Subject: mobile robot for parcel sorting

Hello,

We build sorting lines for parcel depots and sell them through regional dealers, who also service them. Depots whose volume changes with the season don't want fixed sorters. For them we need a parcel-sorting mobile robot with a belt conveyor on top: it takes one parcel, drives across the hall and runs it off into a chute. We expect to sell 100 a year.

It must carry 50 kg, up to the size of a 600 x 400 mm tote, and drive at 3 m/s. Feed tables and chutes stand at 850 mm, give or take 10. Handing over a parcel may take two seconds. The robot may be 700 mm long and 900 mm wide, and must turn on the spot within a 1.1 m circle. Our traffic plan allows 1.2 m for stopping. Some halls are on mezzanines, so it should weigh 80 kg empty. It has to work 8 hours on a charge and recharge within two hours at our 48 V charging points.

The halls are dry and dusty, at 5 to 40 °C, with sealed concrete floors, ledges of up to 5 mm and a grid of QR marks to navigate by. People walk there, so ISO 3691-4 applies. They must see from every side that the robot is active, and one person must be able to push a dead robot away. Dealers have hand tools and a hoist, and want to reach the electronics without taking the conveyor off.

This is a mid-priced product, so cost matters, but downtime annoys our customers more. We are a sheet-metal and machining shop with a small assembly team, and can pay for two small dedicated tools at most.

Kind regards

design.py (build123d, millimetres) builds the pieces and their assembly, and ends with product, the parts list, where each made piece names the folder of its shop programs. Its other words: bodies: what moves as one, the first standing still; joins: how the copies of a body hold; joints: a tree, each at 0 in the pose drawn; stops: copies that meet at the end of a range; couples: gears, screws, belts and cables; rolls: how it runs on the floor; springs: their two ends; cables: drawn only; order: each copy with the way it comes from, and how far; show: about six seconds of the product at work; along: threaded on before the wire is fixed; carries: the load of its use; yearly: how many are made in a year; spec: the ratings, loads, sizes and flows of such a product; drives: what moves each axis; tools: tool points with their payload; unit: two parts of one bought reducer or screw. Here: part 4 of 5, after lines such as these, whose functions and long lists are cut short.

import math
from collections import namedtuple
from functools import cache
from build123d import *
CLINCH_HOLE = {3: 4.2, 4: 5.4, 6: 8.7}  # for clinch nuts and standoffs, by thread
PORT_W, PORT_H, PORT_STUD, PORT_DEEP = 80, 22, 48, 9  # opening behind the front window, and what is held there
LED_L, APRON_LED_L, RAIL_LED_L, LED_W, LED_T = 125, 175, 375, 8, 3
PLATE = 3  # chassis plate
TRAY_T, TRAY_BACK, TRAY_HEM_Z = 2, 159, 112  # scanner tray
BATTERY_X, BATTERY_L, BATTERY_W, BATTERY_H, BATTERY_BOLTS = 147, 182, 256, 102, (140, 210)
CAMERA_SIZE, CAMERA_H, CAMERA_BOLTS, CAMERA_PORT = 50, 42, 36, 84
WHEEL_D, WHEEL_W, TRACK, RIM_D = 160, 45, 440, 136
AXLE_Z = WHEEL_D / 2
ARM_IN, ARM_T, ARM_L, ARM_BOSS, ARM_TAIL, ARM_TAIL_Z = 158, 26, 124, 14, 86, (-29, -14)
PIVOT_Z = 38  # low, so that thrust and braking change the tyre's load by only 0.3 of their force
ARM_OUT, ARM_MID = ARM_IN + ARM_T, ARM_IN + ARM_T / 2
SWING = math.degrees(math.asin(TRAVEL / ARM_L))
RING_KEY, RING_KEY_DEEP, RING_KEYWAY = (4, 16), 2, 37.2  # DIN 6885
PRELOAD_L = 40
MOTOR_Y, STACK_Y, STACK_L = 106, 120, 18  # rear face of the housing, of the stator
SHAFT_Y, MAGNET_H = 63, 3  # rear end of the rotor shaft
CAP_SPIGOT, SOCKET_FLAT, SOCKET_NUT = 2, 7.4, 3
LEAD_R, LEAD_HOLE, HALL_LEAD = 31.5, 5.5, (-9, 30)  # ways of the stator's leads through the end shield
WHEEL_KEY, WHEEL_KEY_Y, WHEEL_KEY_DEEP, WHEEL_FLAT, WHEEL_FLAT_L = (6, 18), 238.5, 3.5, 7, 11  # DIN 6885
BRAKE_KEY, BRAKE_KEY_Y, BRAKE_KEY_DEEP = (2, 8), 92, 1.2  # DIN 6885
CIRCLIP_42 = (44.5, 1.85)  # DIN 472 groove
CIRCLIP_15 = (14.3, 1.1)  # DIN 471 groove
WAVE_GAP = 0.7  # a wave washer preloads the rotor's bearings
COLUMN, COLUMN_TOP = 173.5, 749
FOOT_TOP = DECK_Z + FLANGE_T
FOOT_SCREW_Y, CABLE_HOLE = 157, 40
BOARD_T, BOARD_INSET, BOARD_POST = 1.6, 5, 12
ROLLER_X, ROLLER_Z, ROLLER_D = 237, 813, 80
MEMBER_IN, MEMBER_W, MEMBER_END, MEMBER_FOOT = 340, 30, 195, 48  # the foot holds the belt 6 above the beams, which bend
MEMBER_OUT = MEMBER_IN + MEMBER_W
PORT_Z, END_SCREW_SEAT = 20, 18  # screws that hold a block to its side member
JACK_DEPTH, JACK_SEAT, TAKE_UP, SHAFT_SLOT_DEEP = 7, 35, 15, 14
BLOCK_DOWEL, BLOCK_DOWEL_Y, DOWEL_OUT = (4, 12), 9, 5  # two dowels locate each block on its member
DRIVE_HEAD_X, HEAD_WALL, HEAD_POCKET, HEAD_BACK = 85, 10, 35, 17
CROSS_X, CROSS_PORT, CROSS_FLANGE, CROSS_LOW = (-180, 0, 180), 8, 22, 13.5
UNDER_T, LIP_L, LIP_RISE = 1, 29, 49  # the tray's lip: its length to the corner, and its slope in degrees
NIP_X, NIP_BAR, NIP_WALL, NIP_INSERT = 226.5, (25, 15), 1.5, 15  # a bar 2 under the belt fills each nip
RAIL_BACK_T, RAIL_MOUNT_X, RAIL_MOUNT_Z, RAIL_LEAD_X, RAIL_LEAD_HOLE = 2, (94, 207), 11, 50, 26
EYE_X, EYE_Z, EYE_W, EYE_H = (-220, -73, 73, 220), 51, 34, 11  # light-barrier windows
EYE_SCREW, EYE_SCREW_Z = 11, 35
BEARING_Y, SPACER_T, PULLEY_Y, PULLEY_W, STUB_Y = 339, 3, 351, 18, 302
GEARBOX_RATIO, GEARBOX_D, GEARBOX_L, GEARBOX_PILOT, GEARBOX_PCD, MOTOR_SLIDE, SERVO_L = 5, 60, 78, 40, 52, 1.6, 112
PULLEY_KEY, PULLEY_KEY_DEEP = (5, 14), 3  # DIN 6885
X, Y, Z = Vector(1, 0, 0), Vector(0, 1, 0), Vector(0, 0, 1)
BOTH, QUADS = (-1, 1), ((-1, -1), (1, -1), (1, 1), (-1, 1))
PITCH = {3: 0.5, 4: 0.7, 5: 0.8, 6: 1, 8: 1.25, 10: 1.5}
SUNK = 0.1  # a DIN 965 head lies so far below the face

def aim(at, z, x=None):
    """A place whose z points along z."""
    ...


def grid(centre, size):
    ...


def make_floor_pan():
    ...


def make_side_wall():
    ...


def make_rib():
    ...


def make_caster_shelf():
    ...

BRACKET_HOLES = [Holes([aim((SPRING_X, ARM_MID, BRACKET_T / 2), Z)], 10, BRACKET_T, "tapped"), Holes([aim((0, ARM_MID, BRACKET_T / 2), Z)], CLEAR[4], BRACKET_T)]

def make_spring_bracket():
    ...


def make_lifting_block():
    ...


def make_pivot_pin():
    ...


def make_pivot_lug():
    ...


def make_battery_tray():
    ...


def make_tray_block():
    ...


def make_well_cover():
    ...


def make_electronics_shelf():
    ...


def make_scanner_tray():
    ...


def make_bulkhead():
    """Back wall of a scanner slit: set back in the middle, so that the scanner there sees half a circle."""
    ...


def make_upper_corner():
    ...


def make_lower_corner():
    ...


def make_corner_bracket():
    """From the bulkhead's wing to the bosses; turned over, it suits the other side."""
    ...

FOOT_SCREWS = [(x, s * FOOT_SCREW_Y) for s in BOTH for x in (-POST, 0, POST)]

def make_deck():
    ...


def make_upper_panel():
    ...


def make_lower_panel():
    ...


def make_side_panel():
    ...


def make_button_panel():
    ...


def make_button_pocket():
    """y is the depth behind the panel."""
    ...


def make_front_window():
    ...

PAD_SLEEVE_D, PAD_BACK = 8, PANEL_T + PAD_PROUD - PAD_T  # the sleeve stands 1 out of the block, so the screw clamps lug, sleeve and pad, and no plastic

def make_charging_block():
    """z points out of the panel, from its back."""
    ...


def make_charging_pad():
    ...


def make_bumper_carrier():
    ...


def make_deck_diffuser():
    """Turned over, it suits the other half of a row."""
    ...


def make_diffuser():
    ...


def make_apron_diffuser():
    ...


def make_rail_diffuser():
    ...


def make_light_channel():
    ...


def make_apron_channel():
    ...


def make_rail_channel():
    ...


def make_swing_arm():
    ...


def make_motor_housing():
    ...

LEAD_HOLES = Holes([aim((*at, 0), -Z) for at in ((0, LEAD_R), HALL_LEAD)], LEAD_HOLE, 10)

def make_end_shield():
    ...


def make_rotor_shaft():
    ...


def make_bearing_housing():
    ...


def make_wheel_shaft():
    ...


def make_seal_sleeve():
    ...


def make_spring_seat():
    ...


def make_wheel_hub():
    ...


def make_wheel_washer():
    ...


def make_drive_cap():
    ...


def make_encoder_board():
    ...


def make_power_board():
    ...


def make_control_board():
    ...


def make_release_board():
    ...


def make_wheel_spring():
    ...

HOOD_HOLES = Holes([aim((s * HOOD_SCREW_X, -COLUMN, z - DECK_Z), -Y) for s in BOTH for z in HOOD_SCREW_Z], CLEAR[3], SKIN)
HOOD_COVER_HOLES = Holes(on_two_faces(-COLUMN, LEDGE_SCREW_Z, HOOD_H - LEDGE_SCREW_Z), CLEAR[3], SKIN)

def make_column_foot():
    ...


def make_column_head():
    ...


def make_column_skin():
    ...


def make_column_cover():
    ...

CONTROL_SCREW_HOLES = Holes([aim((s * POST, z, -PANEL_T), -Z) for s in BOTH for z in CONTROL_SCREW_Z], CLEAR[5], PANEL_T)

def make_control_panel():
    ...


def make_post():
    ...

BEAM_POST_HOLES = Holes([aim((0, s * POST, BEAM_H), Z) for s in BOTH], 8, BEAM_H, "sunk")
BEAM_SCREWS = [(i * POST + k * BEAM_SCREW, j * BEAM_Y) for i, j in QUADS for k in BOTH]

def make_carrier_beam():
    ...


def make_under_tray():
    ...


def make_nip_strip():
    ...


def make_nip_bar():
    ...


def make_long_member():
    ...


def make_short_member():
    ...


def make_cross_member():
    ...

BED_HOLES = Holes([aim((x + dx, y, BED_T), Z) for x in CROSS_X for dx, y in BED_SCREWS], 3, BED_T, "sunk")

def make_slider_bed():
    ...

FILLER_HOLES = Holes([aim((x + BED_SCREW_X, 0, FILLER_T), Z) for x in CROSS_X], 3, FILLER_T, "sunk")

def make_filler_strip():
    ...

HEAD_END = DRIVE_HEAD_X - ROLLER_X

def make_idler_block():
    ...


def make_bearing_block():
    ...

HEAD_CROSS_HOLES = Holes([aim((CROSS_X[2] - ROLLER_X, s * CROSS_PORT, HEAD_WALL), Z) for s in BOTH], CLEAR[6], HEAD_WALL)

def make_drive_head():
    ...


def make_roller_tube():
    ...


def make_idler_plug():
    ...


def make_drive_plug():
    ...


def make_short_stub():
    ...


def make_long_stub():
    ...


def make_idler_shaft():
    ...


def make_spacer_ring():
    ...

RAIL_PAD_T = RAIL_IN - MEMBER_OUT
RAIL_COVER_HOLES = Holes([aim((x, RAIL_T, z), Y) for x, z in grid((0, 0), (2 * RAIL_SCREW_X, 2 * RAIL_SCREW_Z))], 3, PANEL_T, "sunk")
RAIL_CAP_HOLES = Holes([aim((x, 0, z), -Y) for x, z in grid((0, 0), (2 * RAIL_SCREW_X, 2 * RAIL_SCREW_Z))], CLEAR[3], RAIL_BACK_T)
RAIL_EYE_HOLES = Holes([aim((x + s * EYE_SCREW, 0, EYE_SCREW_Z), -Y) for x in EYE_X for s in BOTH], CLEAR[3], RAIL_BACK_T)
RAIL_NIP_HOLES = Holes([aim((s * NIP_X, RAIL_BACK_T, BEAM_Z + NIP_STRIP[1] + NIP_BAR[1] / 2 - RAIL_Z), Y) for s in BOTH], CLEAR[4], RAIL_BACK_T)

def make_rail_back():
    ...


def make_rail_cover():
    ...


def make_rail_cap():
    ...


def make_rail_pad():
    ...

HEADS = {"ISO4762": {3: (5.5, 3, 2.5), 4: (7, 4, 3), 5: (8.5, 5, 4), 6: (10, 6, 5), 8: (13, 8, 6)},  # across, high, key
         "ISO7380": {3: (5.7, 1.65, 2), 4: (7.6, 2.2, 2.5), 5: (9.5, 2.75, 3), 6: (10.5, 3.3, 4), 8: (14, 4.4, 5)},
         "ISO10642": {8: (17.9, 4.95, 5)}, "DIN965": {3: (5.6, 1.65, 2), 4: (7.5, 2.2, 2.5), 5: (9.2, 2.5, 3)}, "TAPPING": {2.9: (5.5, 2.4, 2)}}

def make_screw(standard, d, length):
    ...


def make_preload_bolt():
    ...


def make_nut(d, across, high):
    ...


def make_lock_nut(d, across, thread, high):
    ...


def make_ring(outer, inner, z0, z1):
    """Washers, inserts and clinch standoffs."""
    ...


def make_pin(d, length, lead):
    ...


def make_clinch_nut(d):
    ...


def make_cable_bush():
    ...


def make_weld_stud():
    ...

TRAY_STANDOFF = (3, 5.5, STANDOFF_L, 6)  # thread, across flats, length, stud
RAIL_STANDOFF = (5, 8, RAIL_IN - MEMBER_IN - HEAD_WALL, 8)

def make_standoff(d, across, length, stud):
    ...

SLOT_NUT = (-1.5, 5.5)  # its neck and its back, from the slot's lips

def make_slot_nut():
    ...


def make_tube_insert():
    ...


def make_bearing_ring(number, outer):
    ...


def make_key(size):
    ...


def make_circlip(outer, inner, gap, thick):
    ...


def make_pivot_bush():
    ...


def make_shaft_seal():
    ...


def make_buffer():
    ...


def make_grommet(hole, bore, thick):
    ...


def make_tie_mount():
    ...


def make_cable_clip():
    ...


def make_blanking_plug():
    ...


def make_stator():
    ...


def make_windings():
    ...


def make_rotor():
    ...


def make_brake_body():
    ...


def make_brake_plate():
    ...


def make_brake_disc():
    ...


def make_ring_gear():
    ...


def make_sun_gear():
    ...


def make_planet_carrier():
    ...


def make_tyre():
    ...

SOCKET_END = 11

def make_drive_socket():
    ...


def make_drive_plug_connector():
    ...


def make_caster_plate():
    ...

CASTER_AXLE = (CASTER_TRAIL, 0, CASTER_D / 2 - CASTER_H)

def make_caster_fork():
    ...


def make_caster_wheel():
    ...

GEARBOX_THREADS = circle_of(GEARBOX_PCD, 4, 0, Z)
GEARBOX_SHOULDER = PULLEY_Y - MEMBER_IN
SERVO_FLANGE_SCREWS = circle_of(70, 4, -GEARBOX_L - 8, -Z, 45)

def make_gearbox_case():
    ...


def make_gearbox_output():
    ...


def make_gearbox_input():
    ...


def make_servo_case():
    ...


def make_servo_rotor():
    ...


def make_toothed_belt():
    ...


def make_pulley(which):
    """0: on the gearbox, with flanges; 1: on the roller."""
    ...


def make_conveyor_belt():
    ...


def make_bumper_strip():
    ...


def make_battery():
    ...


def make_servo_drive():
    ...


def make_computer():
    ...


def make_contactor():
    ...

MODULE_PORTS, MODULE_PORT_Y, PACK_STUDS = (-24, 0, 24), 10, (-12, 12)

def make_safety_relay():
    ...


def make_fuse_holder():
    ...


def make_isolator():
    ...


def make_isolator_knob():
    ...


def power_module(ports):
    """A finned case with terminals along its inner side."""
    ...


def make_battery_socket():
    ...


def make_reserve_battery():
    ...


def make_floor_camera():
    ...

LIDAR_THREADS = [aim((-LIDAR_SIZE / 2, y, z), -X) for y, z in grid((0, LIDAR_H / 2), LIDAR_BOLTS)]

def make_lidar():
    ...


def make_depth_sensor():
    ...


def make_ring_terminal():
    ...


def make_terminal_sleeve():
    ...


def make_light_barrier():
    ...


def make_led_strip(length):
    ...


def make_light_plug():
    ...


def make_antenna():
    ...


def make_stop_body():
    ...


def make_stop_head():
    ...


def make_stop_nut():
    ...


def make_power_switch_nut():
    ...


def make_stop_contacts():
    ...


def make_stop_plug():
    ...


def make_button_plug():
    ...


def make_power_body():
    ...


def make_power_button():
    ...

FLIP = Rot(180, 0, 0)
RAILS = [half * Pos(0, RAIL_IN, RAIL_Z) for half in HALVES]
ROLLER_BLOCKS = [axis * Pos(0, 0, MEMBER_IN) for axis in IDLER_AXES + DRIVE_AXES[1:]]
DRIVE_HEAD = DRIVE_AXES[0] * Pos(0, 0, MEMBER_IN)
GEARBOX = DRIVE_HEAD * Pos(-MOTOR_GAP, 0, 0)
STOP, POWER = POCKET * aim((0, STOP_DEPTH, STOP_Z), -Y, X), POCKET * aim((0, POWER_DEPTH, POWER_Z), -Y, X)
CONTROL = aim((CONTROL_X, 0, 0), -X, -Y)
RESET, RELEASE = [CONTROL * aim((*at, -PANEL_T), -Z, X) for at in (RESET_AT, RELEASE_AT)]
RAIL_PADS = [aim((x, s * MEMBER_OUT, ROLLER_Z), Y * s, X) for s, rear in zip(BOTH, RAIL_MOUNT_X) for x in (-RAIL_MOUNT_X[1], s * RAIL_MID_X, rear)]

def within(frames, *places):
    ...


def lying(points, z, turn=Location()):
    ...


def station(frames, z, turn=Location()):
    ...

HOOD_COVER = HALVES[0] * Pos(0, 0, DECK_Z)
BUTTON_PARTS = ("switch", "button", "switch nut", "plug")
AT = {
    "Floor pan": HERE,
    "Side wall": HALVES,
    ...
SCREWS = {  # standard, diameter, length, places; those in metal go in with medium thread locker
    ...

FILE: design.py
    "Control screw": ("ISO7380", 5, 10, within([CONTROL], *CONTROL_SCREW_HOLES.places)),
    "Foot screw": ("ISO4762", 6, 14, lying(FOOT_SCREWS, FOOT_TOP)),
    "Column skin screw": ("ISO7380", 3, 6, within(AT["Column skin"], *HOOD_HOLES.places)),
    "Column cover screw": ("ISO7380", 3, 6, within([HOOD_COVER], *HOOD_COVER_HOLES.places, *HOOD_HOLES.places)),
    "Beam screw": ("ISO10642", 8, 40, within(AT["Carrier beam"], *BEAM_POST_HOLES.places)),
    "Conveyor screw": ("ISO4762", 6, 25, lying(BEAM_SCREWS, COLUMN_TOP, FLIP)),
    "Block screw": ("ISO4762", 6, 75, within(ROLLER_BLOCKS, *[aim((END_SCREW_SEAT, s * PORT_Z, MEMBER_W / 2), X) for s in BOTH])),
    "Head screw": ("ISO4762", 6, 35, within([DRIVE_HEAD], *[aim((HEAD_END + HEAD_BACK, s * PORT_Z, MEMBER_W / 2), X) for s in BOTH])),
    "Cross screw": ("ISO7380", 6, 45, [aim((x, j * MEMBER_OUT, ROLLER_Z + s * CROSS_PORT), Y * j) for j in BOTH for x in CROSS_X if x < DRIVE_HEAD_X or j > 0 for s in BOTH]),
    "Head cross screw": ("ISO7380", 6, 25, within([DRIVE_HEAD], *HEAD_CROSS_HOLES.places)),
    "Jack screw": ("ISO4762", 5, 45, within(AT["Idler block"], aim((JACK_SEAT, 0, JACK_DEPTH), X))),
    "Bed screw": ("DIN965", 3, 6, within(AT["Slider bed"], *BED_HOLES.places)),
    "Filler screw": ("DIN965", 3, 8, within(AT["Filler strip"], *FILLER_HOLES.places)),
    "Servo screw": ("ISO4762", 5, 16, within([GEARBOX], *SERVO_FLANGE_SCREWS)),
    "Gearbox screw": ("ISO4762", 5, 20, within(station([GEARBOX], HEAD_WALL), *GEARBOX_THREADS)),
    "Pulley screw": ("ISO7380", 5, 12, station(AT["Pulley washer"], 1.2)),
    "Rail screw": ("ISO4762", 5, 16, [pad * Pos(0, s * RAIL_MOUNT_Z, RAIL_PAD_T + RAIL_BACK_T) for pad, holes in zip(RAIL_PADS, 2 * [BOTH, (0,), BOTH]) for s in holes]),
    "Standoff screw": ("ISO4762", 5, 8, station(AT["Rail standoff"], RAIL_STANDOFF[2] + RAIL_BACK_T)),
    "Nip screw": ("ISO7380", 4, 12, within(RAILS, *RAIL_NIP_HOLES.places)),
    "Rail cap screw": ("TAPPING", 2.9, 9.5, within(RAILS, *RAIL_CAP_HOLES.places)),
    "Barrier screw": ("ISO7380", 3, 8, within(RAILS, *RAIL_EYE_HOLES.places)),
    "Rail cover screw": ("DIN965", 3, 8, within(RAILS, *RAIL_COVER_HOLES.places)),
}
AT.update({name: station(places, -SUNK * (standard == "DIN965")) for name, (standard, _, _, places) in SCREWS.items()})


def copies(name, piece):
    return [place * piece for place in AT[name]]


def screws(name):
    return copies(name, make_screw(*SCREWS[name][:3]))


if __name__ == "__main__":
    assembly = Compound(children=[
        *copies("Floor pan", make_floor_pan()),  # Floor pan
        *copies("Side wall", make_side_wall()),  # Side wall
        *copies("Rib", make_rib()),  # Rib
        *copies("Caster shelf", make_caster_shelf()),  # Caster shelf
        *copies("Spring bracket", make_spring_bracket()),  # Spring bracket
        *copies("Lifting block", make_lifting_block()),  # Lifting block
        *copies("Pivot pin", make_pivot_pin()),  # Pivot pin
        *copies("Pivot lug", make_pivot_lug()),  # Pivot lug
        *copies("Lug nut", make_lock_nut(5, 8, 4.7, 6.2)),  # Lug nut
        *copies("Wall nut", make_clinch_nut(3)),  # Wall nut
        *copies("Foot nut", make_clinch_nut(6)),  # Foot nut
        *copies("Caster nut", make_clinch_nut(6)),  # Caster nut
        *copies("Battery tray", make_battery_tray()),  # Battery tray
        *copies("Battery", make_battery()),  # Battery
        *copies("Tray block", make_tray_block()),  # Tray block
        *copies("Well cover", make_well_cover()),  # Well cover
        *copies("Wall grommet", make_grommet(20, 15, PLATE)),  # Wall grommet
        *copies("Caster plate", make_caster_plate()),  # Caster plate
        *copies("Caster fork", make_caster_fork()),  # Caster fork
        *copies("Caster wheel", make_caster_wheel()),  # Caster wheel
        *copies("Bumper carrier", make_bumper_carrier()),  # Bumper carrier
        *copies("Bumper strip", make_bumper_strip()),  # Bumper strip
        *copies("Droop buffer", make_buffer()),  # Droop buffer
        *copies("Bump buffer", make_buffer()),  # Bump buffer
        *copies("Swing arm", make_swing_arm()),  # Swing arm
        *copies("Pivot bush", make_pivot_bush()),  # Pivot bush
        *copies("Ring key", make_key(RING_KEY)),  # Ring key
        *copies("Lower spring seat", make_spring_seat()),  # Lower spring seat
        *copies("Upper spring seat", make_spring_seat()),  # Upper spring seat
        *copies("Wheel spring", make_wheel_spring()),  # Wheel spring
        *copies("Preload bolt", make_preload_bolt()),  # Preload bolt
        *copies("Preload nut", make_nut(10, 16, 5)),  # Preload nut
        *copies("Motor housing", make_motor_housing()),  # Motor housing
        *copies("Stator", make_stator()),  # Stator
        *copies("Windings", make_windings()),  # Windings
        *copies("Rotor", make_rotor()),  # Rotor
        *copies("Rotor shaft", make_rotor_shaft()),  # Rotor shaft
        *copies("Motor bearing inner", make_bearing_ring(6002, False)),  # Motor bearing inner
        *copies("Motor bearing outer", make_bearing_ring(6002, True)),  # Motor bearing outer
        *copies("Shield bearing inner", make_bearing_ring(6000, False)),  # Shield bearing inner
        *copies("Shield bearing outer", make_bearing_ring(6000, True)),  # Shield bearing outer
        *copies("Wave washer", make_circlip(26, 20.5, 1.5, WAVE_GAP)),  # Wave washer
        *copies("End shield", make_end_shield()),  # End shield
        *copies("Lead bush", make_ring(LEAD_HOLE - 0.1, LEAD_HOLE - 1, -LEAD_HOLES.depth, 0)),  # Lead bush
        *copies("Brake key", make_key(BRAKE_KEY)),  # Brake key
        *copies("Brake body", make_brake_body()),  # Brake body
        *copies("Brake plate", make_brake_plate()),  # Brake plate
        *copies("Brake disc", make_brake_disc()),  # Brake disc
        *copies("Encoder magnet", make_pin(6, MAGNET_H, 0.15)),  # Encoder magnet
        *copies("Encoder board", make_encoder_board()),  # Encoder board
        *copies("Drive cap", make_drive_cap()),  # Drive cap
        *copies("Drive socket", make_drive_socket()),  # Drive socket
        *copies("Socket nut", make_nut(16, 19, SOCKET_NUT)),  # Socket nut
        *copies("Drive connector", make_drive_plug_connector()),  # Drive connector
        *copies("Sun gear", make_sun_gear()),  # Sun gear
        *copies("Sun pin", make_pin(3, 18, 0.3)),  # Sun pin
        *copies("Ring gear", make_ring_gear()),  # Ring gear
        *copies("Planet carrier", make_planet_carrier()),  # Planet carrier
        *copies("Bearing housing", make_bearing_housing()),  # Bearing housing
        *copies("Housing circlip", make_circlip(CIRCLIP_42[0], 37, 10, 1.75)),  # Housing circlip
        *copies("Wheel bearing inner", make_bearing_ring(6004, False)),  # Wheel bearing inner
        *copies("Wheel bearing outer", make_bearing_ring(6004, True)),  # Wheel bearing outer
        *copies("Wheel shaft", make_wheel_shaft()),  # Wheel shaft
        *copies("Seal sleeve", make_seal_sleeve()),  # Seal sleeve
        *copies("Shaft seal", make_shaft_seal()),  # Shaft seal
        *copies("Wheel key", make_key(WHEEL_KEY)),  # Wheel key
        *copies("Wheel hub", make_wheel_hub()),  # Wheel hub
        *copies("Tyre", make_tyre()),  # Tyre
        *copies("Wheel washer", make_wheel_washer()),  # Wheel washer
        *copies("Electronics shelf", make_electronics_shelf()),  # Electronics shelf
        *copies("Shelf nut", make_clinch_nut(4)),  # Shelf nut
        *copies("Battery socket", make_battery_socket()),  # Battery socket
        *copies("Board standoff", make_ring(CLINCH_HOLE[3], 3, 0, BOARD_POST)),  # Board standoff
        *copies("Power board", make_power_board()),  # Power board
        *copies("Control board", make_control_board()),  # Control board
        *copies("Release board", make_release_board()),  # Release board
        *copies("Servo drive", make_servo_drive()),  # Servo drive
        *copies("Contactor", make_contactor()),  # Contactor
        *copies("Safety relay", make_safety_relay()),  # Safety relay
        *copies("Main fuse", make_fuse_holder()),  # Main fuse
        *copies("Isolator", make_isolator()),  # Isolator
        *copies("Isolator knob", make_isolator_knob()),  # Isolator knob
        *copies("Charge diode", power_module(MODULE_PORTS)),  # Charge diode
        *copies("Brake chopper", power_module(MODULE_PORTS[:1])),  # Brake chopper
        *copies("Floor camera", make_floor_camera()),  # Floor camera
        *copies("Tray standoff", make_standoff(*TRAY_STANDOFF)),  # Tray standoff
        *copies("Scanner tray", make_scanner_tray()),  # Scanner tray
        *copies("Tray nut", make_clinch_nut(3)),  # Tray nut
        *copies("Tray grommet", make_grommet(20, 15, TRAY_T)),  # Tray grommet
        *copies("Bulkhead", make_bulkhead()),  # Bulkhead
        *copies("Lidar", make_lidar()),  # Lidar
        *copies("Upper corner", make_upper_corner()),  # Upper corner
        *copies("Lower corner", make_lower_corner()),  # Lower corner
        *copies("Corner insert", make_ring(5, 4, -6, 0)),  # Corner insert
        *copies("Corner bracket", make_corner_bracket()),  # Corner bracket
        *copies("Deck", make_deck()),  # Deck
        *copies("Deck nut", make_clinch_nut(3)),  # Deck nut
        *copies("Lifting plug", make_blanking_plug()),  # Lifting plug
        *copies("Upper panel", make_upper_panel()),  # Upper panel
        *copies("Lower panel", make_lower_panel()),  # Lower panel
        *copies("Button panel", make_button_panel()),  # Button panel
        *copies("Side panel", make_side_panel()),  # Side panel
        *copies("Deck diffuser", make_deck_diffuser()),  # Deck diffuser
        *copies("Cable clip", make_cable_clip()),  # Cable clip
        *copies("Light nut", make_lock_nut(3, 5.5, 2.4, 4)),  # Light nut
        *copies("Diffuser", make_diffuser()),  # Diffuser
        *copies("Apron diffuser", make_apron_diffuser()),  # Apron diffuser
        *copies("LED strip", make_led_strip(LED_L)),  # LED strip
        *copies("Apron LED strip", make_led_strip(APRON_LED_L)),  # Apron LED strip
        *copies("Light channel", make_light_channel()),  # Light channel
        *copies("Apron channel", make_apron_channel()),  # Apron channel
        *copies("Light plug", make_light_plug()),  # Light plug
        *copies("Pocket stud", make_weld_stud()),  # Pocket stud
        *copies("Pocket nut", make_lock_nut(3, 5.5, 2.4, 4)),  # Pocket nut
        *copies("Button pocket", make_button_pocket()),  # Button pocket
        *copies("Stop body", make_stop_body()),  # Stop body
        *copies("Stop head", make_stop_head()),  # Stop head
        *copies("Stop nut", make_stop_nut()),  # Stop nut
        *copies("Stop contacts", make_stop_contacts()),  # Stop contacts
        *copies("Stop plug", make_stop_plug()),  # Stop plug
        *copies("Power switch", make_power_body()),  # Power switch
        *copies("Power button", make_power_button()),  # Power button
        *copies("Power switch nut", make_power_switch_nut()),  # Power switch nut
        *copies("Power plug", make_button_plug()),  # Power plug
        *copies("Port stud", make_pin(3, 16, 0.3)),  # Port stud
        *copies("Port nut", make_lock_nut(3, 5.5, 2.4, 4)),  # Port nut
        *copies("Depth sensor", make_depth_sensor()),  # Depth sensor
        *copies("Front window", make_front_window()),  # Front window
        *copies("Charging block", make_charging_block()),  # Charging block
        *copies("Charging pad", make_charging_pad()),  # Charging pad
        *copies("Pad sleeve", make_ring(PAD_SLEEVE_D, 4.3, 0, PORT_DEEP + PAD_BACK)),  # Pad sleeve
        *copies("Ring terminal", make_ring_terminal()),  # Ring terminal
        *copies("Terminal sleeve", make_terminal_sleeve()),  # Terminal sleeve
        *copies("Column foot", make_column_foot()),  # Column foot
        *copies("Control panel", make_control_panel()),  # Control panel
        *copies("Unit nut", make_clinch_nut(3)),  # Unit nut
        *copies("Release battery", make_reserve_battery()),  # Release battery
        *copies("Reset switch", make_power_body()),  # Reset switch
        *copies("Reset button", make_power_button()),  # Reset button
        *copies("Reset switch nut", make_power_switch_nut()),  # Reset switch nut
        *copies("Reset plug", make_button_plug()),  # Reset plug
        *copies("Release switch", make_power_body()),  # Release switch
        *copies("Release button", make_power_button()),  # Release button

        *copies("Release switch nut", make_power_switch_nut()),  # Release switch nut
        *copies("Release plug", make_button_plug()),  # Release plug
        *copies("Computer", make_computer()),  # Computer
        *copies("Post", make_post()),  # Post
        *copies("Column skin", make_column_skin()),  # Column skin
        *copies("Column cover", make_column_cover()),  # Column cover
        *copies("Column head", make_column_head()),  # Column head
        *copies("Under tray", make_under_tray()),  # Under tray
        *copies("Column grommet", make_grommet(CABLE_HOLE, 32, UNDER_T)),  # Column grommet
        *copies("Tie mount", make_tie_mount()),  # Tie mount
        *copies("Carrier beam", make_carrier_beam()),  # Carrier beam
        *copies("Beam dowel", make_pin(6, 20, 0.6)),  # Beam dowel
        *copies("Nip strip", make_nip_strip()),  # Nip strip
        *copies("Nip bar", make_nip_bar()),  # Nip bar
        *copies("Nip insert", make_tube_insert()),  # Nip insert
        *copies("Short member", make_short_member()),  # Short member
        *copies("Cable bush", make_cable_bush()),  # Cable bush
        *copies("Long member", make_long_member()),  # Long member
        *copies("Block dowel", make_pin(*BLOCK_DOWEL, 0.4)),  # Block dowel
        *copies("Slot nut", make_slot_nut()),  # Slot nut
        *copies("Cross member", make_cross_member()),  # Cross member
        *copies("Slider bed", make_slider_bed()),  # Slider bed
        *copies("Filler strip", make_filler_strip()),  # Filler strip
        *copies("Idler block", make_idler_block()),  # Idler block
        *copies("Bearing block", make_bearing_block()),  # Bearing block
        *copies("Drive head", make_drive_head()),  # Drive head
        *copies("Roller tube", make_roller_tube()),  # Roller tube
        *copies("Idler plug", make_idler_plug()),  # Idler plug
        *copies("Idler shaft", make_idler_shaft()),  # Idler shaft
        *copies("Idler bearing inner", make_bearing_ring(6002, False)),  # Idler bearing inner
        *copies("Idler bearing outer", make_bearing_ring(6002, True)),  # Idler bearing outer
        *copies("Spacer ring", make_spacer_ring()),  # Spacer ring
        *copies("Drive plug", make_drive_plug()),  # Drive plug
        *copies("Long stub", make_long_stub()),  # Long stub
        *copies("Short stub", make_short_stub()),  # Short stub
        *copies("Roller bearing inner", make_bearing_ring(6002, False)),  # Roller bearing inner
        *copies("Roller bearing outer", make_bearing_ring(6002, True)),  # Roller bearing outer
        *copies("Gearbox case", make_gearbox_case()),  # Gearbox case
        *copies("Gearbox output", make_gearbox_output()),  # Gearbox output
        *copies("Gearbox input", make_gearbox_input()),  # Gearbox input
        *copies("Belt servo", make_servo_case()),  # Belt servo
        *copies("Belt servo rotor", make_servo_rotor()),  # Belt servo rotor
        *copies("Pulley key", make_key(PULLEY_KEY)),  # Pulley key
        *copies("Motor pulley", make_pulley(0)),  # Motor pulley
        *copies("Pulley washer", make_ring(20, 5.3, 0, 1.2)),  # Pulley washer
        *copies("Roller pulley", make_pulley(1)),  # Roller pulley
        *copies("Pulley circlip", make_circlip(18.5, CIRCLIP_15[0], 2, 1)),  # Pulley circlip
        *copies("Toothed belt", make_toothed_belt()),  # Toothed belt
        *copies("Conveyor belt", make_conveyor_belt()),  # Conveyor belt
        *copies("Rail pad", make_rail_pad()),  # Rail pad
        *copies("Rail standoff", make_standoff(*RAIL_STANDOFF)),  # Rail standoff
        *copies("Rail back", make_rail_back()),  # Rail back
        *copies("Rail cap", make_rail_cap()),  # Rail cap
        *copies("Rail insert", make_ring(4, 3, -6, 0)),  # Rail insert
        *copies("Light barrier", make_light_barrier()),  # Light barrier
        *copies("Antenna", make_antenna()),  # Antenna
        *copies("Rail cover", make_rail_cover()),  # Rail cover
        *copies("Rail diffuser", make_rail_diffuser()),  # Rail diffuser
        *copies("Rail channel", make_rail_channel()),  # Rail channel
        *copies("Rail LED strip", make_led_strip(RAIL_LED_L)),  # Rail LED strip
        *screws("Buffer screw"),  # Buffer screw
        *screws("Bump screw"),  # Bump screw
        *screws("Caster screw"),  # Caster screw
        *screws("Bumper screw"),  # Bumper screw
        *screws("Pivot screw"),  # Pivot screw
        *screws("Lug screw"),  # Lug screw
        *screws("Seat screw"),  # Seat screw
        *screws("Drive bolt"),  # Drive bolt
        *screws("Shield screw"),  # Shield screw
        *screws("Brake screw"),  # Brake screw
        *screws("Encoder screw"),  # Encoder screw
        *screws("Cap screw"),  # Cap screw
        *screws("Wheel screw"),  # Wheel screw
        *screws("Battery screw"),  # Battery screw
        *screws("Pack screw"),  # Pack screw
        *screws("Shelf screw"),  # Shelf screw
        *screws("Unit screw"),  # Unit screw
        *screws("Board screw"),  # Board screw
        *screws("Camera screw"),  # Camera screw
        *screws("Well screw"),  # Well screw
        *screws("Lidar screw"),  # Lidar screw
        *screws("Boss screw"),  # Boss screw
        *screws("Corner screw"),  # Corner screw
        *screws("Tray screw"),  # Tray screw
        *screws("Deck screw"),  # Deck screw
        *screws("Light screw"),  # Light screw
        *screws("End panel screw"),  # End panel screw
        *screws("Side panel screw"),  # Side panel screw
        *screws("Pad screw"),  # Pad screw
        *screws("Post screw"),  # Post screw
        *screws("Column unit screw"),  # Column unit screw
        *screws("Control screw"),  # Control screw
        *screws("Foot screw"),  # Foot screw
        *screws("Column skin screw"),  # Column skin screw
        *screws("Column cover screw"),  # Column cover screw
        *screws("Beam screw"),  # Beam screw
        *screws("Conveyor screw"),  # Conveyor screw
        *screws("Block screw"),  # Block screw
        *screws("Head screw"),  # Head screw
        *screws("Cross screw"),  # Cross screw
        *screws("Head cross screw"),  # Head cross screw
        *screws("Jack screw"),  # Jack screw
        *screws("Bed screw"),  # Bed screw
        *screws("Filler screw"),  # Filler screw
        *screws("Servo screw"),  # Servo screw
        *screws("Gearbox screw"),  # Gearbox screw
        *screws("Pulley screw"),  # Pulley screw
        *screws("Rail screw"),  # Rail screw
        *screws("Standoff screw"),  # Standoff screw
        *screws("Nip screw"),  # Nip screw
        *screws("Rail cap screw"),  # Rail cap screw
        *screws("Barrier screw"),  # Barrier screw
        *screws("Rail cover screw"),  # Rail cover screw
    ])

# ---------------------------------------------------------------- product
def each(*names):
    return [f"{name}-{k + 1}" for name in names for k in range(len(AT[name]))]


def half_of(k, *names):
    """The copies of the left side or the front (0), of the right side or the rear (1)."""
    return [copy for name in names for copy in each(name)[k * len(AT[name]) // 2:(k + 1) * len(AT[name]) // 2]]


def place_of(copy):
    name, number = copy.rsplit("-", 1)
    return AT[name][int(number) - 1]


def xyz(point):
    return [round(value, 3) + 0.0 for value in Vector(point)]


def spot(place, *point):
    return xyz((place * Pos(*point)).position if point else place.position)


def on_side(way, *names):
    """The copies that stand on the side toward way."""
    return [copy for copy in each(*names) if place_of(copy).position.dot(way) > 0]


def thread(male, d, z0, z1, pitch=None, at=Location()):
    return {"male": male, "d": d, "pitch": pitch or PITCH[d], "from": spot(at, 0, 0, z0), "to": spot(at, 0, 0, z1)}


def tapped(places, d, depth):
    return [thread(False, d, 0, -depth, at=at) for at in places]


def made(material, finish, *names, **more):
    return {name: {"folder": name.lower().replace(" ", "_"), "material": material, "finish": finish, **more} for name in names}


def unit(what, material, finish, grams, **more):
    return {"bought": what, "material": material, "finish": finish, "grams": grams, **more}


def grommet(hole, bore, thick, grams):
    return unit(f"rubber grommet for a {hole} mm hole, {hole} x {bore}, {thick} mm panel", "rubber", "black rubber", grams, flexible=True)


def standoff(d, across, length, stud, grams):
    return unit(f"male-female hexagon standoff M{d} x {length} + {stud}, {across} across flats, brass", "brass", "brass", grams, threads=[thread(True, d, -1.5 * PITCH[d], -stud), thread(False, d, length, length - stud)])


def screw_piece(standard, d, length, places, coat="blackened"):
    if standard != "DIN965":
        return {"bought": f"{standard} {'' if standard == 'TAPPING' else 'M'}{d}x{length}"}
    return unit(f"countersunk screw DIN 965 M{d} x {length}, six-lobe, {coat}", "bolt steel 23MnB4", f"{coat} steel", round(d * d * (length + 2) / 165, 2), threads=[thread(True, d, -HEADS[standard][d][1], -length)])


GREY, DARK, PALE = "#4a4946 paint", "#3c3b39 plastic", "aluminium"
S235, C45, SHEET_ALU, BAR_ALU, PROFILE = "mild steel S235", "steel C45", "aluminium 5052-H32", "aluminium 6061-T6", "aluminium 6063-T6"
MOTOR = "frameless torque motor 70 x 18, bore 40, 1.25 N m, 48 V, 3000 rpm, with Hall sensors"
BRAKE = "spring-applied brake 1.5 N m, 24 V, bore 8, 56 x 29"
GEAR_SET = "planetary gearbox set 8:1, module 0.7, ring 70 x 20 with keyway, 30 N m"
CASTER = "swivel castor for driverless trucks, top plate 60 x 60, 65 x 25 polyurethane on ball bearings, damped swivel, 100 kg at 12 km/h"
BELT_GEARBOX = "planetary gearbox 60, 5:1, shaft 14, 30 N m"
BELT_MOTOR = "servo motor 60 flange, 48 V 400 W, 1.27 N m, 3000 rpm, with encoder"
STOP_BUTTON = "emergency stop button 22 mm, 40 mm head, twist release, 2 NC, with plug"
BUTTONS = {"Power": "panel push button 22 mm, latching, flush, 5 A, lit 24 V, with plug", "Reset": "panel push button 22 mm, momentary, flush, lit blue 24 V, with plug",
           "Release": "panel push button 22 mm, latching, flush, 2 changeover contacts 5 A, lit 24 V, with plug"}
ISOLATOR_SWITCH = "battery isolator switch 58 V 150 A, two inputs, quarter turn"
SOCKET = "keyed hybrid panel socket M16, 3 x 25 A + 10 signal contacts"
LUG = "crimp ring terminal M4, yellow, 4-6 mm2"
BUFFER = unit("rubber buffer 15 x 15, tapped M4", "rubber", "black rubber", 5, threads=[thread(False, 4, 0, 6.5)])

PIECES = {
    **made(S235, GREY, "Floor pan", "Side wall", "Rib", "Caster shelf", "Lifting block", "Tray block", "Battery tray"),
    **made(S235, GREY, "Spring bracket", threads=tapped(*BRACKET_HOLES[0][:3])),
    **made(S235, "steel", "Pivot pin"),
    **made(S235, "zinc steel", "Pivot lug", "Wheel washer", "Corner bracket"),
    **made(SHEET_ALU, PALE, "Well cover", "Electronics shelf", "Slider bed", "Rail pad"),
    **made(SHEET_ALU, GREY, "Scanner tray", "Bulkhead", "Deck", "Upper panel", "Lower panel", "Button panel", "Side panel"),
    **made(SHEET_ALU, GREY, "Column foot", "Column skin", "Column cover", "Column head", "Control panel", "Under tray", "Rail back", "Rail cover"),
    **made(BAR_ALU, PALE, "Swing arm", "Motor housing", "Bearing housing", "Wheel hub", "Carrier beam", "Idler block", "Bearing block", "Drive head", "Roller tube", "Idler plug", "Drive plug", "Spacer ring"),
    **made(BAR_ALU, PALE, "Lower spring seat", "Upper spring seat", folder="spring_seat"),
    **made(PROFILE, "black aluminium", "Post", "Nip strip", "Nip bar"),
    **made(SHEET_ALU, "black aluminium", "Bumper carrier"),
    **made(PROFILE, PALE, "Short member", "Long member", "Cross member", "Filler strip", "Light channel", "Apron channel", "Rail channel"),
    **made(C45, "steel", "Wheel shaft", "Seal sleeve", "Long stub", "Short stub"),
    **made("stainless steel 303", "stainless steel", "Rotor shaft"),
    **made(C45, "zinc steel", "End shield", "Idler shaft"),
    **made("spring steel", "steel", "Wheel spring"),
    **made("PA12", DARK, "Drive cap", "Button pocket", "Charging block"),
    **made("ABS", DARK, "Upper corner", "Lower corner"),
    **made("PA12", GREY, "Rail cap"),
    **made("acrylic", "#e3dc14 plastic", "Deck diffuser", "Diffuser", "Apron diffuser", "Rail diffuser"),
    **made("acrylic", DARK, "Front window"),
    **made("copper", "nickel", "Charging pad"),
    **made("FR4", "green", "Encoder board", "Power board", "Control board", "Release board"),
    **{name: screw_piece(*screw) for name, screw in SCREWS.items()},
    **{f"{where} bearing {ring}": {"bought": f"BEARING {number}"} for where, number in (("Motor", 6002), ("Shield", 6000), ("Wheel", 6004), ("Idler", 6002), ("Roller", 6002)) for ring in ("inner", "outer")},  # all sealed, 2RS
    "Jack screw": {**screw_piece(*SCREWS["Jack screw"]), "finish": "zinc steel"},
    "Filler screw": screw_piece(*SCREWS["Filler screw"], "zinc"),
    "Preload bolt": {"bought": f"ISO4017 M10x{PRELOAD_L}"},
    "Preload nut": {"bought": "ISO4035 M10"},
    "Port stud": {"bought": "STUD M3x16"},
    **{name: {"bought": f"ISO10511 M{d}"} for name, d in (("Lug nut", 5), ("Pocket nut", 3), ("Port nut", 3), ("Light nut", 3))},
    **{name: {"bought": f"CLINCH M{d}"} for name, d in (("Wall nut", 3), ("Tray nut", 3), ("Deck nut", 3), ("Unit nut", 3), ("Shelf nut", 4), ("Foot nut", 6), ("Caster nut", 6))},
    "Sun pin": {"bought": "ISO2338 3x18"},
    "Cable bush": unit("flanged cable bush 26 x 22 x 30", "PA6", "black plastic", 6),
    "Lead bush": unit("insulating cable bush 5.4 x 4.5 x 10", "PA6", "white plastic", 0.1),
    "Beam dowel": {"bought": "ISO2338 6x20"},
    "Block dowel": {"bought": "ISO2338 4x12"},
    "Encoder magnet": {"bought": "MAGNET 6x3"},  # magnetised across its diameter
    "Board standoff": {"bought": "STANDOFF M3x12"},
    "Corner insert": {"bought": "INSERT M4x6"},
    "Rail insert": {"bought": "INSERT M3x6"},
    "Pocket stud": unit("weld stud ISO 13918 PT M3 x 8, AlMg3", SHEET_ALU, PALE, 0.2, threads=[thread(True, 3, 0.8, 8)]),
    "Tray standoff": standoff(*TRAY_STANDOFF, 8.9),
    "Rail standoff": standoff(*RAIL_STANDOFF, 11.5),
    "Pad sleeve": unit("brass round spacer M4 x 10, plain, outside 8", "brass C360", "nickel", 3),
    "Ring terminal": unit(LUG, "copper, tinned", "tin", 1.48),
    "Terminal sleeve": unit(LUG, "PVC", "yellow plastic", 0.19),
    "Wave washer": unit("split wave spring washer that clings in a 26 mm bore, 1.8 high when free, 45 N", "spring steel", "blackened steel", 0.4),  # drawn flat, as high as it is fitted
    "Slot nut": unit("T-slot nut with spring ball for 30 profile, slot 8, M5, steel", S235, "zinc steel", 9, threads=[thread(False, 5, *SLOT_NUT)]),
    "Nip insert": unit("threaded insert M4 for tube 25 x 15 x 1.5", "PA6", "black plastic", 5, threads=[thread(False, 4, 0, -NIP_INSERT)]),
    "Pulley washer": unit("large or penny washer M5, 20 x 1.2, zinc steel", S235, "zinc steel", 2.8),
    "Brake key": unit("parallel key DIN 6885 A 2 x 2 x 8", C45, "steel", 0.24),
    "Ring key": unit("parallel key DIN 6885 A 4 x 4 x 16", C45, "steel", 1.9),
    "Wheel key": unit("parallel key DIN 6885 A 6 x 6 x 18", C45, "steel", 4.7),
    "Pulley key": unit("parallel key DIN 6885 A 5 x 5 x 14", C45, "steel", 2.5),
    "Housing circlip": unit("bore circlip DIN 472 42 x 1.75, groove 44.5 x 1.85", "spring steel", "blackened steel", 5.4, flexible=True),
    "Pulley circlip": unit("shaft circlip DIN 471 15 x 1, groove 14.3 x 1.1", "spring steel", "blackened steel", 0.7, flexible=True),
    "Pivot bush": unit("flanged plain bush 16 x 18 x 12, self-lubricating polymer", "acetal (POM)", "grey plastic", 1.2),
    "Shaft seal": unit("rotary shaft seal 25 x 40 x 7, type AS, nbr", "rubber NBR", "black rubber", 12),
    "Droop buffer": BUFFER,
    "Bump buffer": BUFFER,
    "Wall grommet": grommet(20, 15, PLATE, 2.2),
    "Tray grommet": grommet(20, 15, TRAY_T, 2),
    "Column grommet": grommet(CABLE_HOLE, 32, UNDER_T, 4.5),
    "Tie mount": unit("self-adhesive cable-tie mount 19 x 19, with its tie 3.6", "PA6", "black plastic", 1.4),
    "Cable clip": unit("nylon P-clip for a 2.5 mm cable, 8 wide, for an M3 screw", "PA6", "black plastic", 0.3),
    "Lifting plug": unit("threaded blanking plug M10 x 12, flat head 24", "PA6", DARK, 1.8, threads=[thread(True, 10, 0, -12)]),
    "Caster plate": unit(CASTER, S235, "zinc steel", 125),
    "Caster fork": unit(CASTER, S235, "zinc steel", 165),
    "Caster wheel": unit(CASTER, "TPU", "grey plastic", 95),
    "Tyre": unit("polyurethane tyre ring 160 x 45, bore 136, 92 Shore A, for bonding", "TPU", "black rubber", 300),
    "Stator": unit(MOTOR, "electrical steel M270-35A", "steel", 161),
    "Windings": unit(MOTOR, "copper", "copper", 110),
    "Rotor": unit(MOTOR, "steel ring with neodymium magnets", "nickel", 113),
    "Brake body": unit(BRAKE, S235, "zinc steel", 254),
    "Brake plate": unit(BRAKE, S235, "steel", 51),
    "Brake disc": unit(BRAKE, "steel hub, aluminium disc with linings", "black plastic", 25),
    "Sun gear": unit(GEAR_SET, "case-hardening steel 16MnCr5", "steel", 12),
    "Ring gear": unit(GEAR_SET, "alloy steel 42CrMo4", "steel", 170),
    "Planet carrier": unit(GEAR_SET, "case-hardening steel 16MnCr5", "steel", 230),
    "Drive socket": unit(SOCKET, "brass CW617N", "nickel", 16, threads=[thread(True, 16, 0, SOCKET_END, 1)]),
    "Socket nut": unit(SOCKET, "brass CW617N", "nickel", 3, threads=[thread(False, 16, 0, SOCKET_NUT, 1)]),
    "Drive connector": unit("keyed hybrid cable plug M16, 3 x 25 A + 10 signal contacts", "brass CW617N", "nickel", 28, threads=[thread(False, 16, 2, 8, 1)]),
    "Gearbox case": unit(BELT_GEARBOX, BAR_ALU, "black paint", 560, threads=tapped(GEARBOX_THREADS, 5, 12) + tapped(within([Pos(0, 0, 8)], *SERVO_FLANGE_SCREWS), 5, 14)),
    "Gearbox output": unit(BELT_GEARBOX, "alloy steel 42CrMo4", "steel", 290, threads=[thread(False, 5, GEARBOX_SHOULDER + PULLEY_W - 0.5, GEARBOX_SHOULDER + 6)]),
    "Gearbox input": unit(BELT_GEARBOX, "case-hardening steel 16MnCr5", "steel", 90),
    "Belt servo": unit(BELT_MOTOR, BAR_ALU, "black paint", 950),
    "Belt servo rotor": unit(BELT_MOTOR, C45, "steel", 350),
    "Motor pulley": unit("timing pulley HTD 5M, 20 teeth, for 15 wide, flanged, bore 14 with keyway", BAR_ALU, PALE, 28),
    "Roller pulley": unit("timing pulley HTD 5M, 40 teeth, for 15 wide, bore 15 with keyway", BAR_ALU, PALE, 130),
    "Toothed belt": unit("timing belt round-tooth 5 mm, 15 wide, endless, 350 long, 70 teeth", "rubber", "black rubber", 18, flexible=True),
    "Conveyor belt": unit("two-ply conveyor belt 660 x 2, endless, 1195 inside, 6 N/mm at 1% stretch, two tracking ribs", "rubber", "#6f675e rubber", 1900, flexible=True),
    "Bumper strip": unit("safety edge 16 x 18.5, self-adhesive, 8.2 k end resistor, 24 V", "rubber EPDM", "#3c3b39 rubber", 210),
    "Battery": unit("lithium battery pack 48 V 30 Ah, 60 A, with protection board, 60 A fuse, thermistor and blind-mate plug", "ABS V0", "blue plastic", 8000, threads=tapped([aim((x, y, 0), -Z) for x, y in grid((0, 0), BATTERY_BOLTS)], 5, 10)),
    "Battery socket": unit("floating blind-mate socket, two poles 75 A, touch-proof, with covered M6 studs", "PBT-GF30 V0", "black plastic", 80),
    "Isolator": unit(ISOLATOR_SWITCH, "PBT-GF30 V0", "black plastic", 170),
    "Isolator knob": unit(ISOLATOR_SWITCH, "PA6 V0", "red plastic", 20),
    "Main fuse": unit("covered fuse box 58 V 150 A with negative bar: main fuse 80 A, charge 50 A, drives 3 x 20 A, chopper 20 A, converter 5 A, precharge tap of the drive bus 1 A", "PBT-GF30 V0", "black plastic", 400),
    "Contactor": unit("DC contactor 100 A, coil 24 V 2 W, with mirror contact", "PBT-GF30 V0", "black plastic", 130),
    "Charge diode": unit("ideal-diode module 100 V 60 A, two stages in series, with a sense output", BAR_ALU, "black paint", 150),
    "Brake chopper": unit("brake chopper for a 48 V bus, clamps at 57 V, 18 A peak, with its resistor", BAR_ALU, "black paint", 280),
    "Servo drive": unit("servo drive 48 V, 15 A, 30 A peak, CANopen, two-channel safe torque off and brake control", BAR_ALU, "black paint", 300),
    "Safety relay": unit("configurable safety controller PL d, 24 V 5 W, with safe speed monitor and field switching, for two scanners, two safety edges, stop and reset", "PA6 V0", "yellow plastic", 320),
    "Release battery": unit("NiMH battery pack 24 V 0.8 Ah, with fuse", "ABS V0", "black plastic", 290),
    "Computer": unit("fanless industrial computer 24 V 25 W, Wi-Fi, CAN", BAR_ALU, "black paint", 950),
    "Floor camera": unit("code-reading camera with ring light, USB 5 V 3 W", BAR_ALU, "black paint", 130, threads=tapped(lying(grid((0, 0), (CAMERA_BOLTS, CAMERA_BOLTS)), 0), 3, 7)),
    "Lidar": unit("safety laser scanner, type 3, PL d, 5 m protective field, switched field sets, two OSSD outputs, Ethernet, 24 V 6 W", "PC", "black plastic", 550, threads=tapped(LIDAR_THREADS, 4, 8)),
    "Depth sensor": unit("infrared depth camera, USB 5 V 2 W", BAR_ALU, "black paint", 75),
    "Light barrier": unit("through-beam light barrier sensor 24 V 0.3 W, sender or receiver", "PC", "black plastic", 14, threads=tapped([aim((s * EYE_SCREW, 0, EYE_SCREW_Z - EYE_Z), -Y) for s in BOTH], 3, 7)),
    "LED strip": unit("self-adhesive LED strip 24 V 0.6 W, amber, 125 long, with plug-in leads", "PC", "white plastic", 4),
    "Apron LED strip": unit("self-adhesive LED strip 24 V 0.85 W, amber, 175 long, with plug-in leads", "PC", "white plastic", 6),
    "Light plug": unit("keyed in-line plug and socket, two poles 3 A, latched, in a self-adhesive clip", "PA6", "black plastic", 8),
    "Rail LED strip": unit("self-adhesive LED strip 24 V 1.8 W, amber, 375 long, with plug-in leads", "PC", "white plastic", 12),
    "Antenna": unit("self-adhesive Wi-Fi antenna 2.4 and 5 GHz", "FR4", "black plastic", 2),
    "Stop body": unit(STOP_BUTTON, "PA6", "black plastic", 14, threads=[thread(True, 22, -13, -0.5, 1.5)]),
    "Stop head": unit(STOP_BUTTON, "PA6", "#f01010 plastic", 14),
    "Stop nut": unit(STOP_BUTTON, "PA6", "grey plastic", 4, threads=[thread(False, 22, -8, -2, 1.5)]),
    "Stop contacts": unit(STOP_BUTTON, "PA6", "grey plastic", 28),
    "Stop plug": unit(STOP_BUTTON, "PA6", "grey plastic", 6),
    **{f"{name} {part}": piece for name, what in BUTTONS.items() for part, piece in zip(BUTTON_PARTS, (
        unit(what, "stainless steel 304", "stainless steel", 24, threads=[thread(True, 22, 0, -16, 1)]), unit(what, "stainless steel 304", "stainless steel", 4),
        unit(what, "brass CW617N", "nickel", 4, threads=[thread(False, 22, -2, -5, 1)]), unit(what, "PA6", "blue plastic", 5)))},
}

# What moves as one
SIDES = ("left", "right")
CORNERS = ("front left", "rear left", "rear right", "front right")
ON_ARM = ("Swing arm", "Pivot bush", "Ring key", "Lower spring seat", "Seat screw", "Motor housing", "Stator", "Windings", "Motor bearing outer", "Shield bearing outer", "Wave washer", "End shield", "Lead bush", "Shield screw", "Brake body", "Brake plate",
          "Brake screw", "Encoder board", "Encoder screw", "Drive cap", "Cap screw", "Drive socket", "Socket nut", "Drive connector", "Ring gear", "Bearing housing", "Housing circlip", "Wheel bearing outer", "Shaft seal", "Drive bolt")
ON_ROTOR = ("Rotor shaft", "Rotor", "Motor bearing inner", "Shield bearing inner", "Brake key", "Brake disc", "Encoder magnet", "Sun gear", "Sun pin")
ON_WHEEL = ("Wheel shaft", "Planet carrier", "Wheel bearing inner", "Seal sleeve", "Wheel key", "Wheel hub", "Tyre", "Wheel washer", "Wheel screw")
BODIES = {
    "frame": each("Floor pan"),
    **{f"{side} {body}": half_of(k, *names) for k, side in enumerate(SIDES) for body, names in (("arm", ON_ARM), ("rotor", ON_ROTOR), ("wheel", ON_WHEEL))},
    **{f"{corner} {body}": [f"{name}-{k + 1}"] for k, corner in enumerate(CORNERS) for body, name in (("swivel", "Caster fork"), ("caster", "Caster wheel"))},
    "drive roller": ["Roller tube-2", "Spacer ring-3", "Pulley key-2"] + each("Drive plug", "Long stub", "Short stub", "Roller bearing inner", "Roller pulley", "Pulley circlip"),
    "idler roller": ["Roller tube-1"] + each("Idler plug", "Idler bearing outer"),
    "gearbox shaft": ["Pulley key-1"] + each("Gearbox output", "Motor pulley", "Pulley washer", "Pulley screw"),
    "belt rotor": each("Belt servo rotor", "Gearbox input"),
    "stop button": each("Stop head"),
    **{f"{name.lower()} button": each(f"{name} button") for name in BUTTONS},
    "isolator": each("Isolator knob"),
}


def joined(how, these, those):
    """Each of these to the one of those that it belongs to; both are listed in the same order."""
    these, those = [each(names) if isinstance(names, str) else names for names in (these, those)]
    return [[copy, those[k * len(those) // len(these)], how] for k, copy in enumerate(these)]


def nearest(how, name, *names):
    return [[copy, min(each(*names), key=lambda other: place_of(other).position.sub(place_of(copy).position).length), how] for copy in each(name)]


BLOCKS = each("Upper corner", "Lower corner")
SIDE_PANELS = each("Button panel", "Side panel")
DIFFUSERS, CHANNELS, STRIPS = each("Deck diffuser", "Diffuser", "Apron diffuser", "Rail diffuser"), each("Light channel", "Apron channel", "Rail channel"), each("LED strip", "Apron LED strip", "Rail LED strip")
CLINCHED = (("Wall nut", "Side wall"), ("Foot nut", "Side wall"), ("Caster nut", "Caster shelf"), ("Board standoff", "Control panel"), ("Unit nut", "Control panel"), ("Shelf nut", "Electronics shelf"),
            ("Tray nut", "Scanner tray"), ("Deck nut", "Deck"), ("Port stud", "Lower panel"))
JOINS = [
    *joined("weld", "Side wall", "Floor pan"), *joined("weld", "Rib", "Side wall"), *joined("weld", "Rib", "Floor pan"), *joined("weld", "Caster shelf", "Side wall"), *joined("weld", "Caster shelf", "Rib"),
    *joined("weld", "Spring bracket", "Side wall"), *joined("weld", "Pivot pin", "Side wall"), *joined("weld", "Lifting block", ["Rib-1", "Rib-2", "Rib-4", "Rib-3"]), *joined("weld", "Tray block", "Floor pan"),
    *joined("weld", "Bulkhead", "Scanner tray"), *joined("weld", "Pocket stud", "Button panel"),
    *joined("glue", "Column skin", "Column head"), *joined("glue", "Column skin", "Column foot"), *joined("glue", "Nip strip", "Under tray"), *joined("glue", "Nip bar", "Nip strip"), *joined("press", "Nip insert", "Nip bar"),
    *joined("glue", "Bumper strip", "Bumper carrier"), *joined("glue", "Charging pad", "Charging block"), ["Front window-1", "Lower panel-1", "glue"],
    *joined("glue", "Deck diffuser", "Deck"), *joined("glue", "Diffuser", SIDE_PANELS + each("Upper panel")), *joined("glue", "Apron diffuser", SIDE_PANELS),
    *joined("glue", "Rail diffuser", "Rail cover"), *joined("glue", "Antenna", each("Rail cap")[1::2]), *joined("glue", "Light plug", SIDE_PANELS + each("Deck", "Rail cover", "Upper panel")),
    *joined("glue", CHANNELS, DIFFUSERS), *joined("glue", STRIPS, CHANNELS),
    *joined("snap", "Wall grommet", "Side wall"), *joined("snap", "Tray grommet", "Scanner tray"),
    *joined("snap", "Column grommet", "Under tray"), *joined("glue", "Tie mount", "Under tray"), *joined("glue", "Cable bush", "Short member"),
    *joined("press", "Corner insert", BLOCKS), *nearest("press", "Rail insert", "Rail cap"),  # knurled, and melted in
    *[join for part, sheet in CLINCHED for join in joined("press", part, sheet)], *joined("press", "Beam dowel", "Carrier beam"), *joined("press", "Block dowel", each("Short member", "Long member")),
    *joined("press", "Pivot bush", "Swing arm"), *joined("glue", "Stator", "Motor housing"), *joined("glue", "Lead bush", "End shield"),
    *joined("press", "Shaft seal", "Bearing housing"), *joined("snap", "Housing circlip", "Bearing housing"),
    *joined("glue", "Rotor", "Rotor shaft"), *joined("glue", "Encoder magnet", "Rotor shaft"), *joined("glue", "Sun gear", "Rotor shaft"), *joined("press", "Sun pin", "Rotor shaft"),
    *joined("press", "Motor bearing inner", "Rotor shaft"), *joined("press", "Shield bearing inner", "Rotor shaft"),
    *joined("press", "Wheel bearing inner", "Wheel shaft"), *joined("glue", "Planet carrier", "Wheel shaft"), *joined("glue", "Tyre", "Wheel hub"),
    *joined("press", each("Idler plug", "Drive plug"), "Roller tube"), *joined("press", "Idler bearing outer", "Idler plug"), *joined("press", each("Long stub", "Short stub"), "Drive plug"),
    *joined("press", "Roller bearing inner", each("Long stub", "Short stub")), ["Pulley circlip-1", "Long stub-1", "snap"],
    *joined("press", "Wave washer", "End shield"),  # it springs out against its bore
    *[[f"{name} plug-1", f"{name} switch-1", "press"] for name in BUTTONS],  # on its blades
    ["Gearbox input-1", "Belt servo rotor-1", "press"],  # the gearbox's own clamp hub
]


def hinge(name, on, at, axis=Y, **more):
    return {"name": name, "type": "hinge", "on": on, "moves": name, "at": xyz(at), "axis": xyz(axis), **more}


JOINTS = [
    *[joint for side, s in zip(SIDES, BOTH) for joint in (
        hinge(f"{side} arm", "frame", (-ARM_L, s * ARM_MID, PIVOT_Z), -Y, range=[-round(SWING, 2), round(SWING, 2)]),
        hinge(f"{side} wheel", f"{side} arm", (0, s * TRACK / 2, AXLE_Z)),
        hinge(f"{side} rotor", f"{side} arm", (0, s * STACK_Y, AXLE_Z)))],
    *[joint for corner, at in zip(CORNERS, AT["Caster fork"]) for joint in (
        hinge(f"{corner} swivel", "frame", at.position, Z), hinge(f"{corner} caster", f"{corner} swivel", spot(at, *CASTER_AXLE)))],
    hinge("drive roller", "frame", (ROLLER_X, 0, ROLLER_Z)),
    hinge("idler roller", "frame", (-ROLLER_X, 0, ROLLER_Z)),  # the jack screws also shift it 7.5 each way, to tension and track the belt
    hinge("gearbox shaft", "frame", GEARBOX.position),
    hinge("belt rotor", "frame", spot(GEARBOX, 0, 0, -GEARBOX_L)),
    {**hinge("stop button", "frame", STOP.position, range=[0, 5]), "type": "slide"},  # it latches in, and a twist lets it go
    {**hinge("power button", "frame", POWER.position, range=[0, 3]), "type": "slide"},  # it latches in until the next push
    *[{**hinge(f"{name} button", "frame", place.position, -X, range=[0, 3]), "type": "slide"} for name, place in (("reset", RESET), ("release", RELEASE))],
    hinge("isolator", "frame", AT["Isolator knob"][0].position, Z, range=[0, 90]),
]


# Order of assembly
def put(these, way=None, travel=60, **more):
    these = each(these) if isinstance(these, str) else these
    return [{"put": these, **({"from": xyz(way), "travel": travel} if way else {}), **more}]


def by_path(these, *moves):
    return put(these, path=[xyz(move) for move in moves])


def along_axis(these, travel=30, after=None):
    """Screws and the like, each along its own axis; after is a move that brings it in from the side."""
    ways = {}
    for copy in each(these) if isinstance(these, str) else these:
        ways.setdefault(tuple(xyz(place_of(copy).z_axis.direction)), []).append(copy)
    return [step for way, found in ways.items() for step in (by_path(found, Vector(way) * travel, after) if after else put(found, way, travel))]


def fit(name, steps, way, travel):
    """Built aside as a group, then put in."""
    return [{"group": name, "steps": steps}] + put([f"@{name}"], way, travel)


def wall_steps(k):
    out, side = Y * BOTH[k], SIDES[k]
    shelves = [step for shelf in half_of(k, "Caster shelf") for step in fit(shelf.lower().replace("-", " "), put([shelf]) + put([nut for nut, sheet, _ in JOINS if sheet == shelf], Z, 10), out, 120)]
    steps = (put(half_of(k, "Side wall")) + along_axis(half_of(k, "Wall nut", "Foot nut"), 10, out * 130) + put(half_of(k, "Rib"), out, 120) + shelves
             + put(half_of(k, "Spring bracket", "Pivot pin"), out, 120) + put(on_side(out, "Lifting block"), out, 90))
    return fit(f"{side} wall", steps, Z, 260)


def drive_steps(k):
    out, side = Y * BOTH[k], SIDES[k]

    def own(*names):
        return half_of(k, *names)

    inner, outer = [[own("Wheel bearing inner")[j], own("Wheel bearing outer")[j]] for j in (0, 1)]
    rotor = (put(own("Rotor shaft")) + put(own("Rotor"), -out, 90) + put(own("Motor bearing inner", "Motor bearing outer"), out, 20) + put(own("Shield bearing inner", "Shield bearing outer"), -out, 55)
             + put(own("Sun gear"), out, 25) + put(own("Sun pin"), X, 40) + put(own("Encoder magnet"), -out, 10))
    cap = put(own("Drive cap")) + by_path(own("Drive socket"), -Z * 30, out * 50) + put(own("Socket nut"), Z, 20) + put(own("Encoder board"), out, 50) + put(own("Encoder screw"), out, 50)
    motor = (put(own("Motor housing")) + put(own("Stator", "Windings"), -out, 50) + fit(f"{side} rotor group", rotor, -out, 80)
             + fit(f"{side} shield", put(own("End shield")) + put(own("Wave washer", "Lead bush"), out, 15), -out, 60) + put(own("Shield screw"), -out, 60) + put(own("Brake key"), Z, 60)
             + put(own("Brake body", "Brake plate", "Brake disc"), -out, 50) + put(own("Brake screw"), -out, 50) + fit(f"{side} cap", cap, -out, 50) + put(own("Cap screw"), -out, 70))
    shaft = put(own("Wheel shaft")) + put(inner, -out, 35) + put(outer, out, 55)
    output = (put(own("Bearing housing")) + fit(f"{side} wheel shaft", shaft, -out, 80) + put(own("Housing circlip"), -out, 25) + put(own("Planet carrier"), -out, 25)
              + put(own("Seal sleeve"), out, 40) + put(own("Shaft seal"), out, 40) + put(own("Wheel key"), Z, 50))
    drive = (put(own("Swing arm")) + along_axis(own("Pivot bush"), 20) + fit(f"{side} ring", put(own("Ring gear")) + put(own("Ring key"), Z, 10), out, 35) + fit(f"{side} motor", motor, -out, 40) + fit(f"{side} output", output, out, 40)
             + put(own("Drive bolt"), out, 110) + fit(f"{side} wheel group", put(own("Wheel hub")) + put(own("Tyre"), out, 60), out, 70) + put(own("Wheel washer"), out, 20) + put(own("Wheel screw"), out, 30)
             + put(own("Lower spring seat"), Z, 90) + put(own("Seat screw"), Z, 100) + put(own("Wheel spring"), Z, 90) + put(own("Upper spring seat"), Z, 40))
    preload = put(own("Preload bolt")) + put(own("Preload nut"), -Z, PRELOAD_L)
    past_rim = (out * 80, X * 31 + Z * 12, out * 180)  # off its pin, then back and up to pass the floor's rim
    return ([{"group": f"{side} drive", "steps": drive}] + by_path([f"@{side} drive"], *past_rim) + by_path(own("Pivot lug"), Z * 40, out * 130) + by_path(own("Pivot screw"), out * 25, Z * 35, out * 90)
            + put(on_side(out, "Lug screw"), -Z, 25) + by_path(own("Lug nut"), Z * 40, out * 90)
            + [{"group": f"{side} preload", "steps": preload}] + by_path([f"@{side} preload"], Z * PRELOAD_L, out * 140))


def end_steps(k):
    out, end = X * BOTH[k], ("front", "rear")[k]
    steps = put(half_of(k, "Scanner tray")) + along_axis(half_of(k, "Tray nut"), 10, -Z * 30) + put(half_of(k, "Bulkhead"), Z, 60) + put(half_of(k, "Lidar"), out, 130) + put(half_of(k, "Lidar screw"), -out, 30)
    for block in on_side(out, "Upper corner", "Lower corner"):
        j, inward = BLOCKS.index(block), -place_of(block).x_axis.direction
        inserts, screws = [each(name)[2 * j:2 * j + 2] for name in ("Corner insert", "Boss screw")]
        steps += fit(block.lower().replace("-", " "), put([block]) + put(inserts, inward, 70) + put([each("Corner bracket")[j]], inward, 70) + put(screws, inward, 70), out, 70)
    grommets = [step for s in BOTH for step in by_path([copy for copy in on_side(Y * s, "Tray grommet") if copy in half_of(k, "Tray grommet")], Z * 20, Y * s * 150)]
    return fit(f"{end} module", steps + put(half_of(k, "Corner screw"), -out, 70), out, 140) + put(half_of(k, "Tray screw"), Z, 130) + grommets


def lights(cover, way, screwed=()):
    """The cover's diffusers and its plug, and what is screwed to it; then each strip in its channel."""
    own = [one for one, other, join in JOINS if other == cover and join == "glue"]
    steps = put(own, way, 30) + list(screwed)
    for k in [k for k, copy in enumerate(DIFFUSERS) if copy in own]:
        steps += fit(CHANNELS[k].lower().replace("-", " "), put([CHANNELS[k]]) + put([STRIPS[k]], -way, 15), way, 30)
    return steps


def button_steps(name, out):
    return put(each(f"{name} switch", f"{name} button"), out, 70) + put(f"{name} switch nut", -out, 50) + put(f"{name} plug", -out, 20)


def side_panel_steps(k):
    out = Y * BOTH[k]
    steps = put(SIDE_PANELS[k:k + 1]) + ([] if k else put("Pocket stud", Y, 20)) + lights(SIDE_PANELS[k], -out)
    if k == 0:
        steps += (put("Button pocket", Y, 20) + put("Pocket nut", Y, 50) + put(each("Stop body", "Stop head"), -Y, 60) + put("Stop nut", Y, 25) + put("Stop contacts", Y, 20) + put("Stop plug", Y, 20)
                  + button_steps("Power", out))
    return fit(f"{SIDES[k]} panel", steps, out, 110) + put(half_of(k, "Side panel screw"), out, 30)


def end_panel_steps(k):
    out, end = X * BOTH[k], ("front", "rear")[k]
    charger = put("Charging block") + put("Charging pad", X, 15) + put("Pad sleeve", -X, 15) + put(each("Ring terminal", "Terminal sleeve"), -X, 15) + put("Pad screw", -X, 25)
    steps = (put(half_of(k, "Lower panel")) + put(half_of(k, "Port stud"), out, 20) + (fit("charger", charger, -X, 30) if k else put("Depth sensor", X, 20)) + put(half_of(k, "Port nut"), -out, 20)
             + ([] if k else put("Front window", out, 20)))
    upper = put(half_of(k, "Upper panel")) + lights(each("Upper panel")[k], -out)
    return fit(f"{end} panel", steps, out, 60) + fit(f"{end} upper panel", upper, out, 90) + put(half_of(k, "End panel screw"), out, 35)
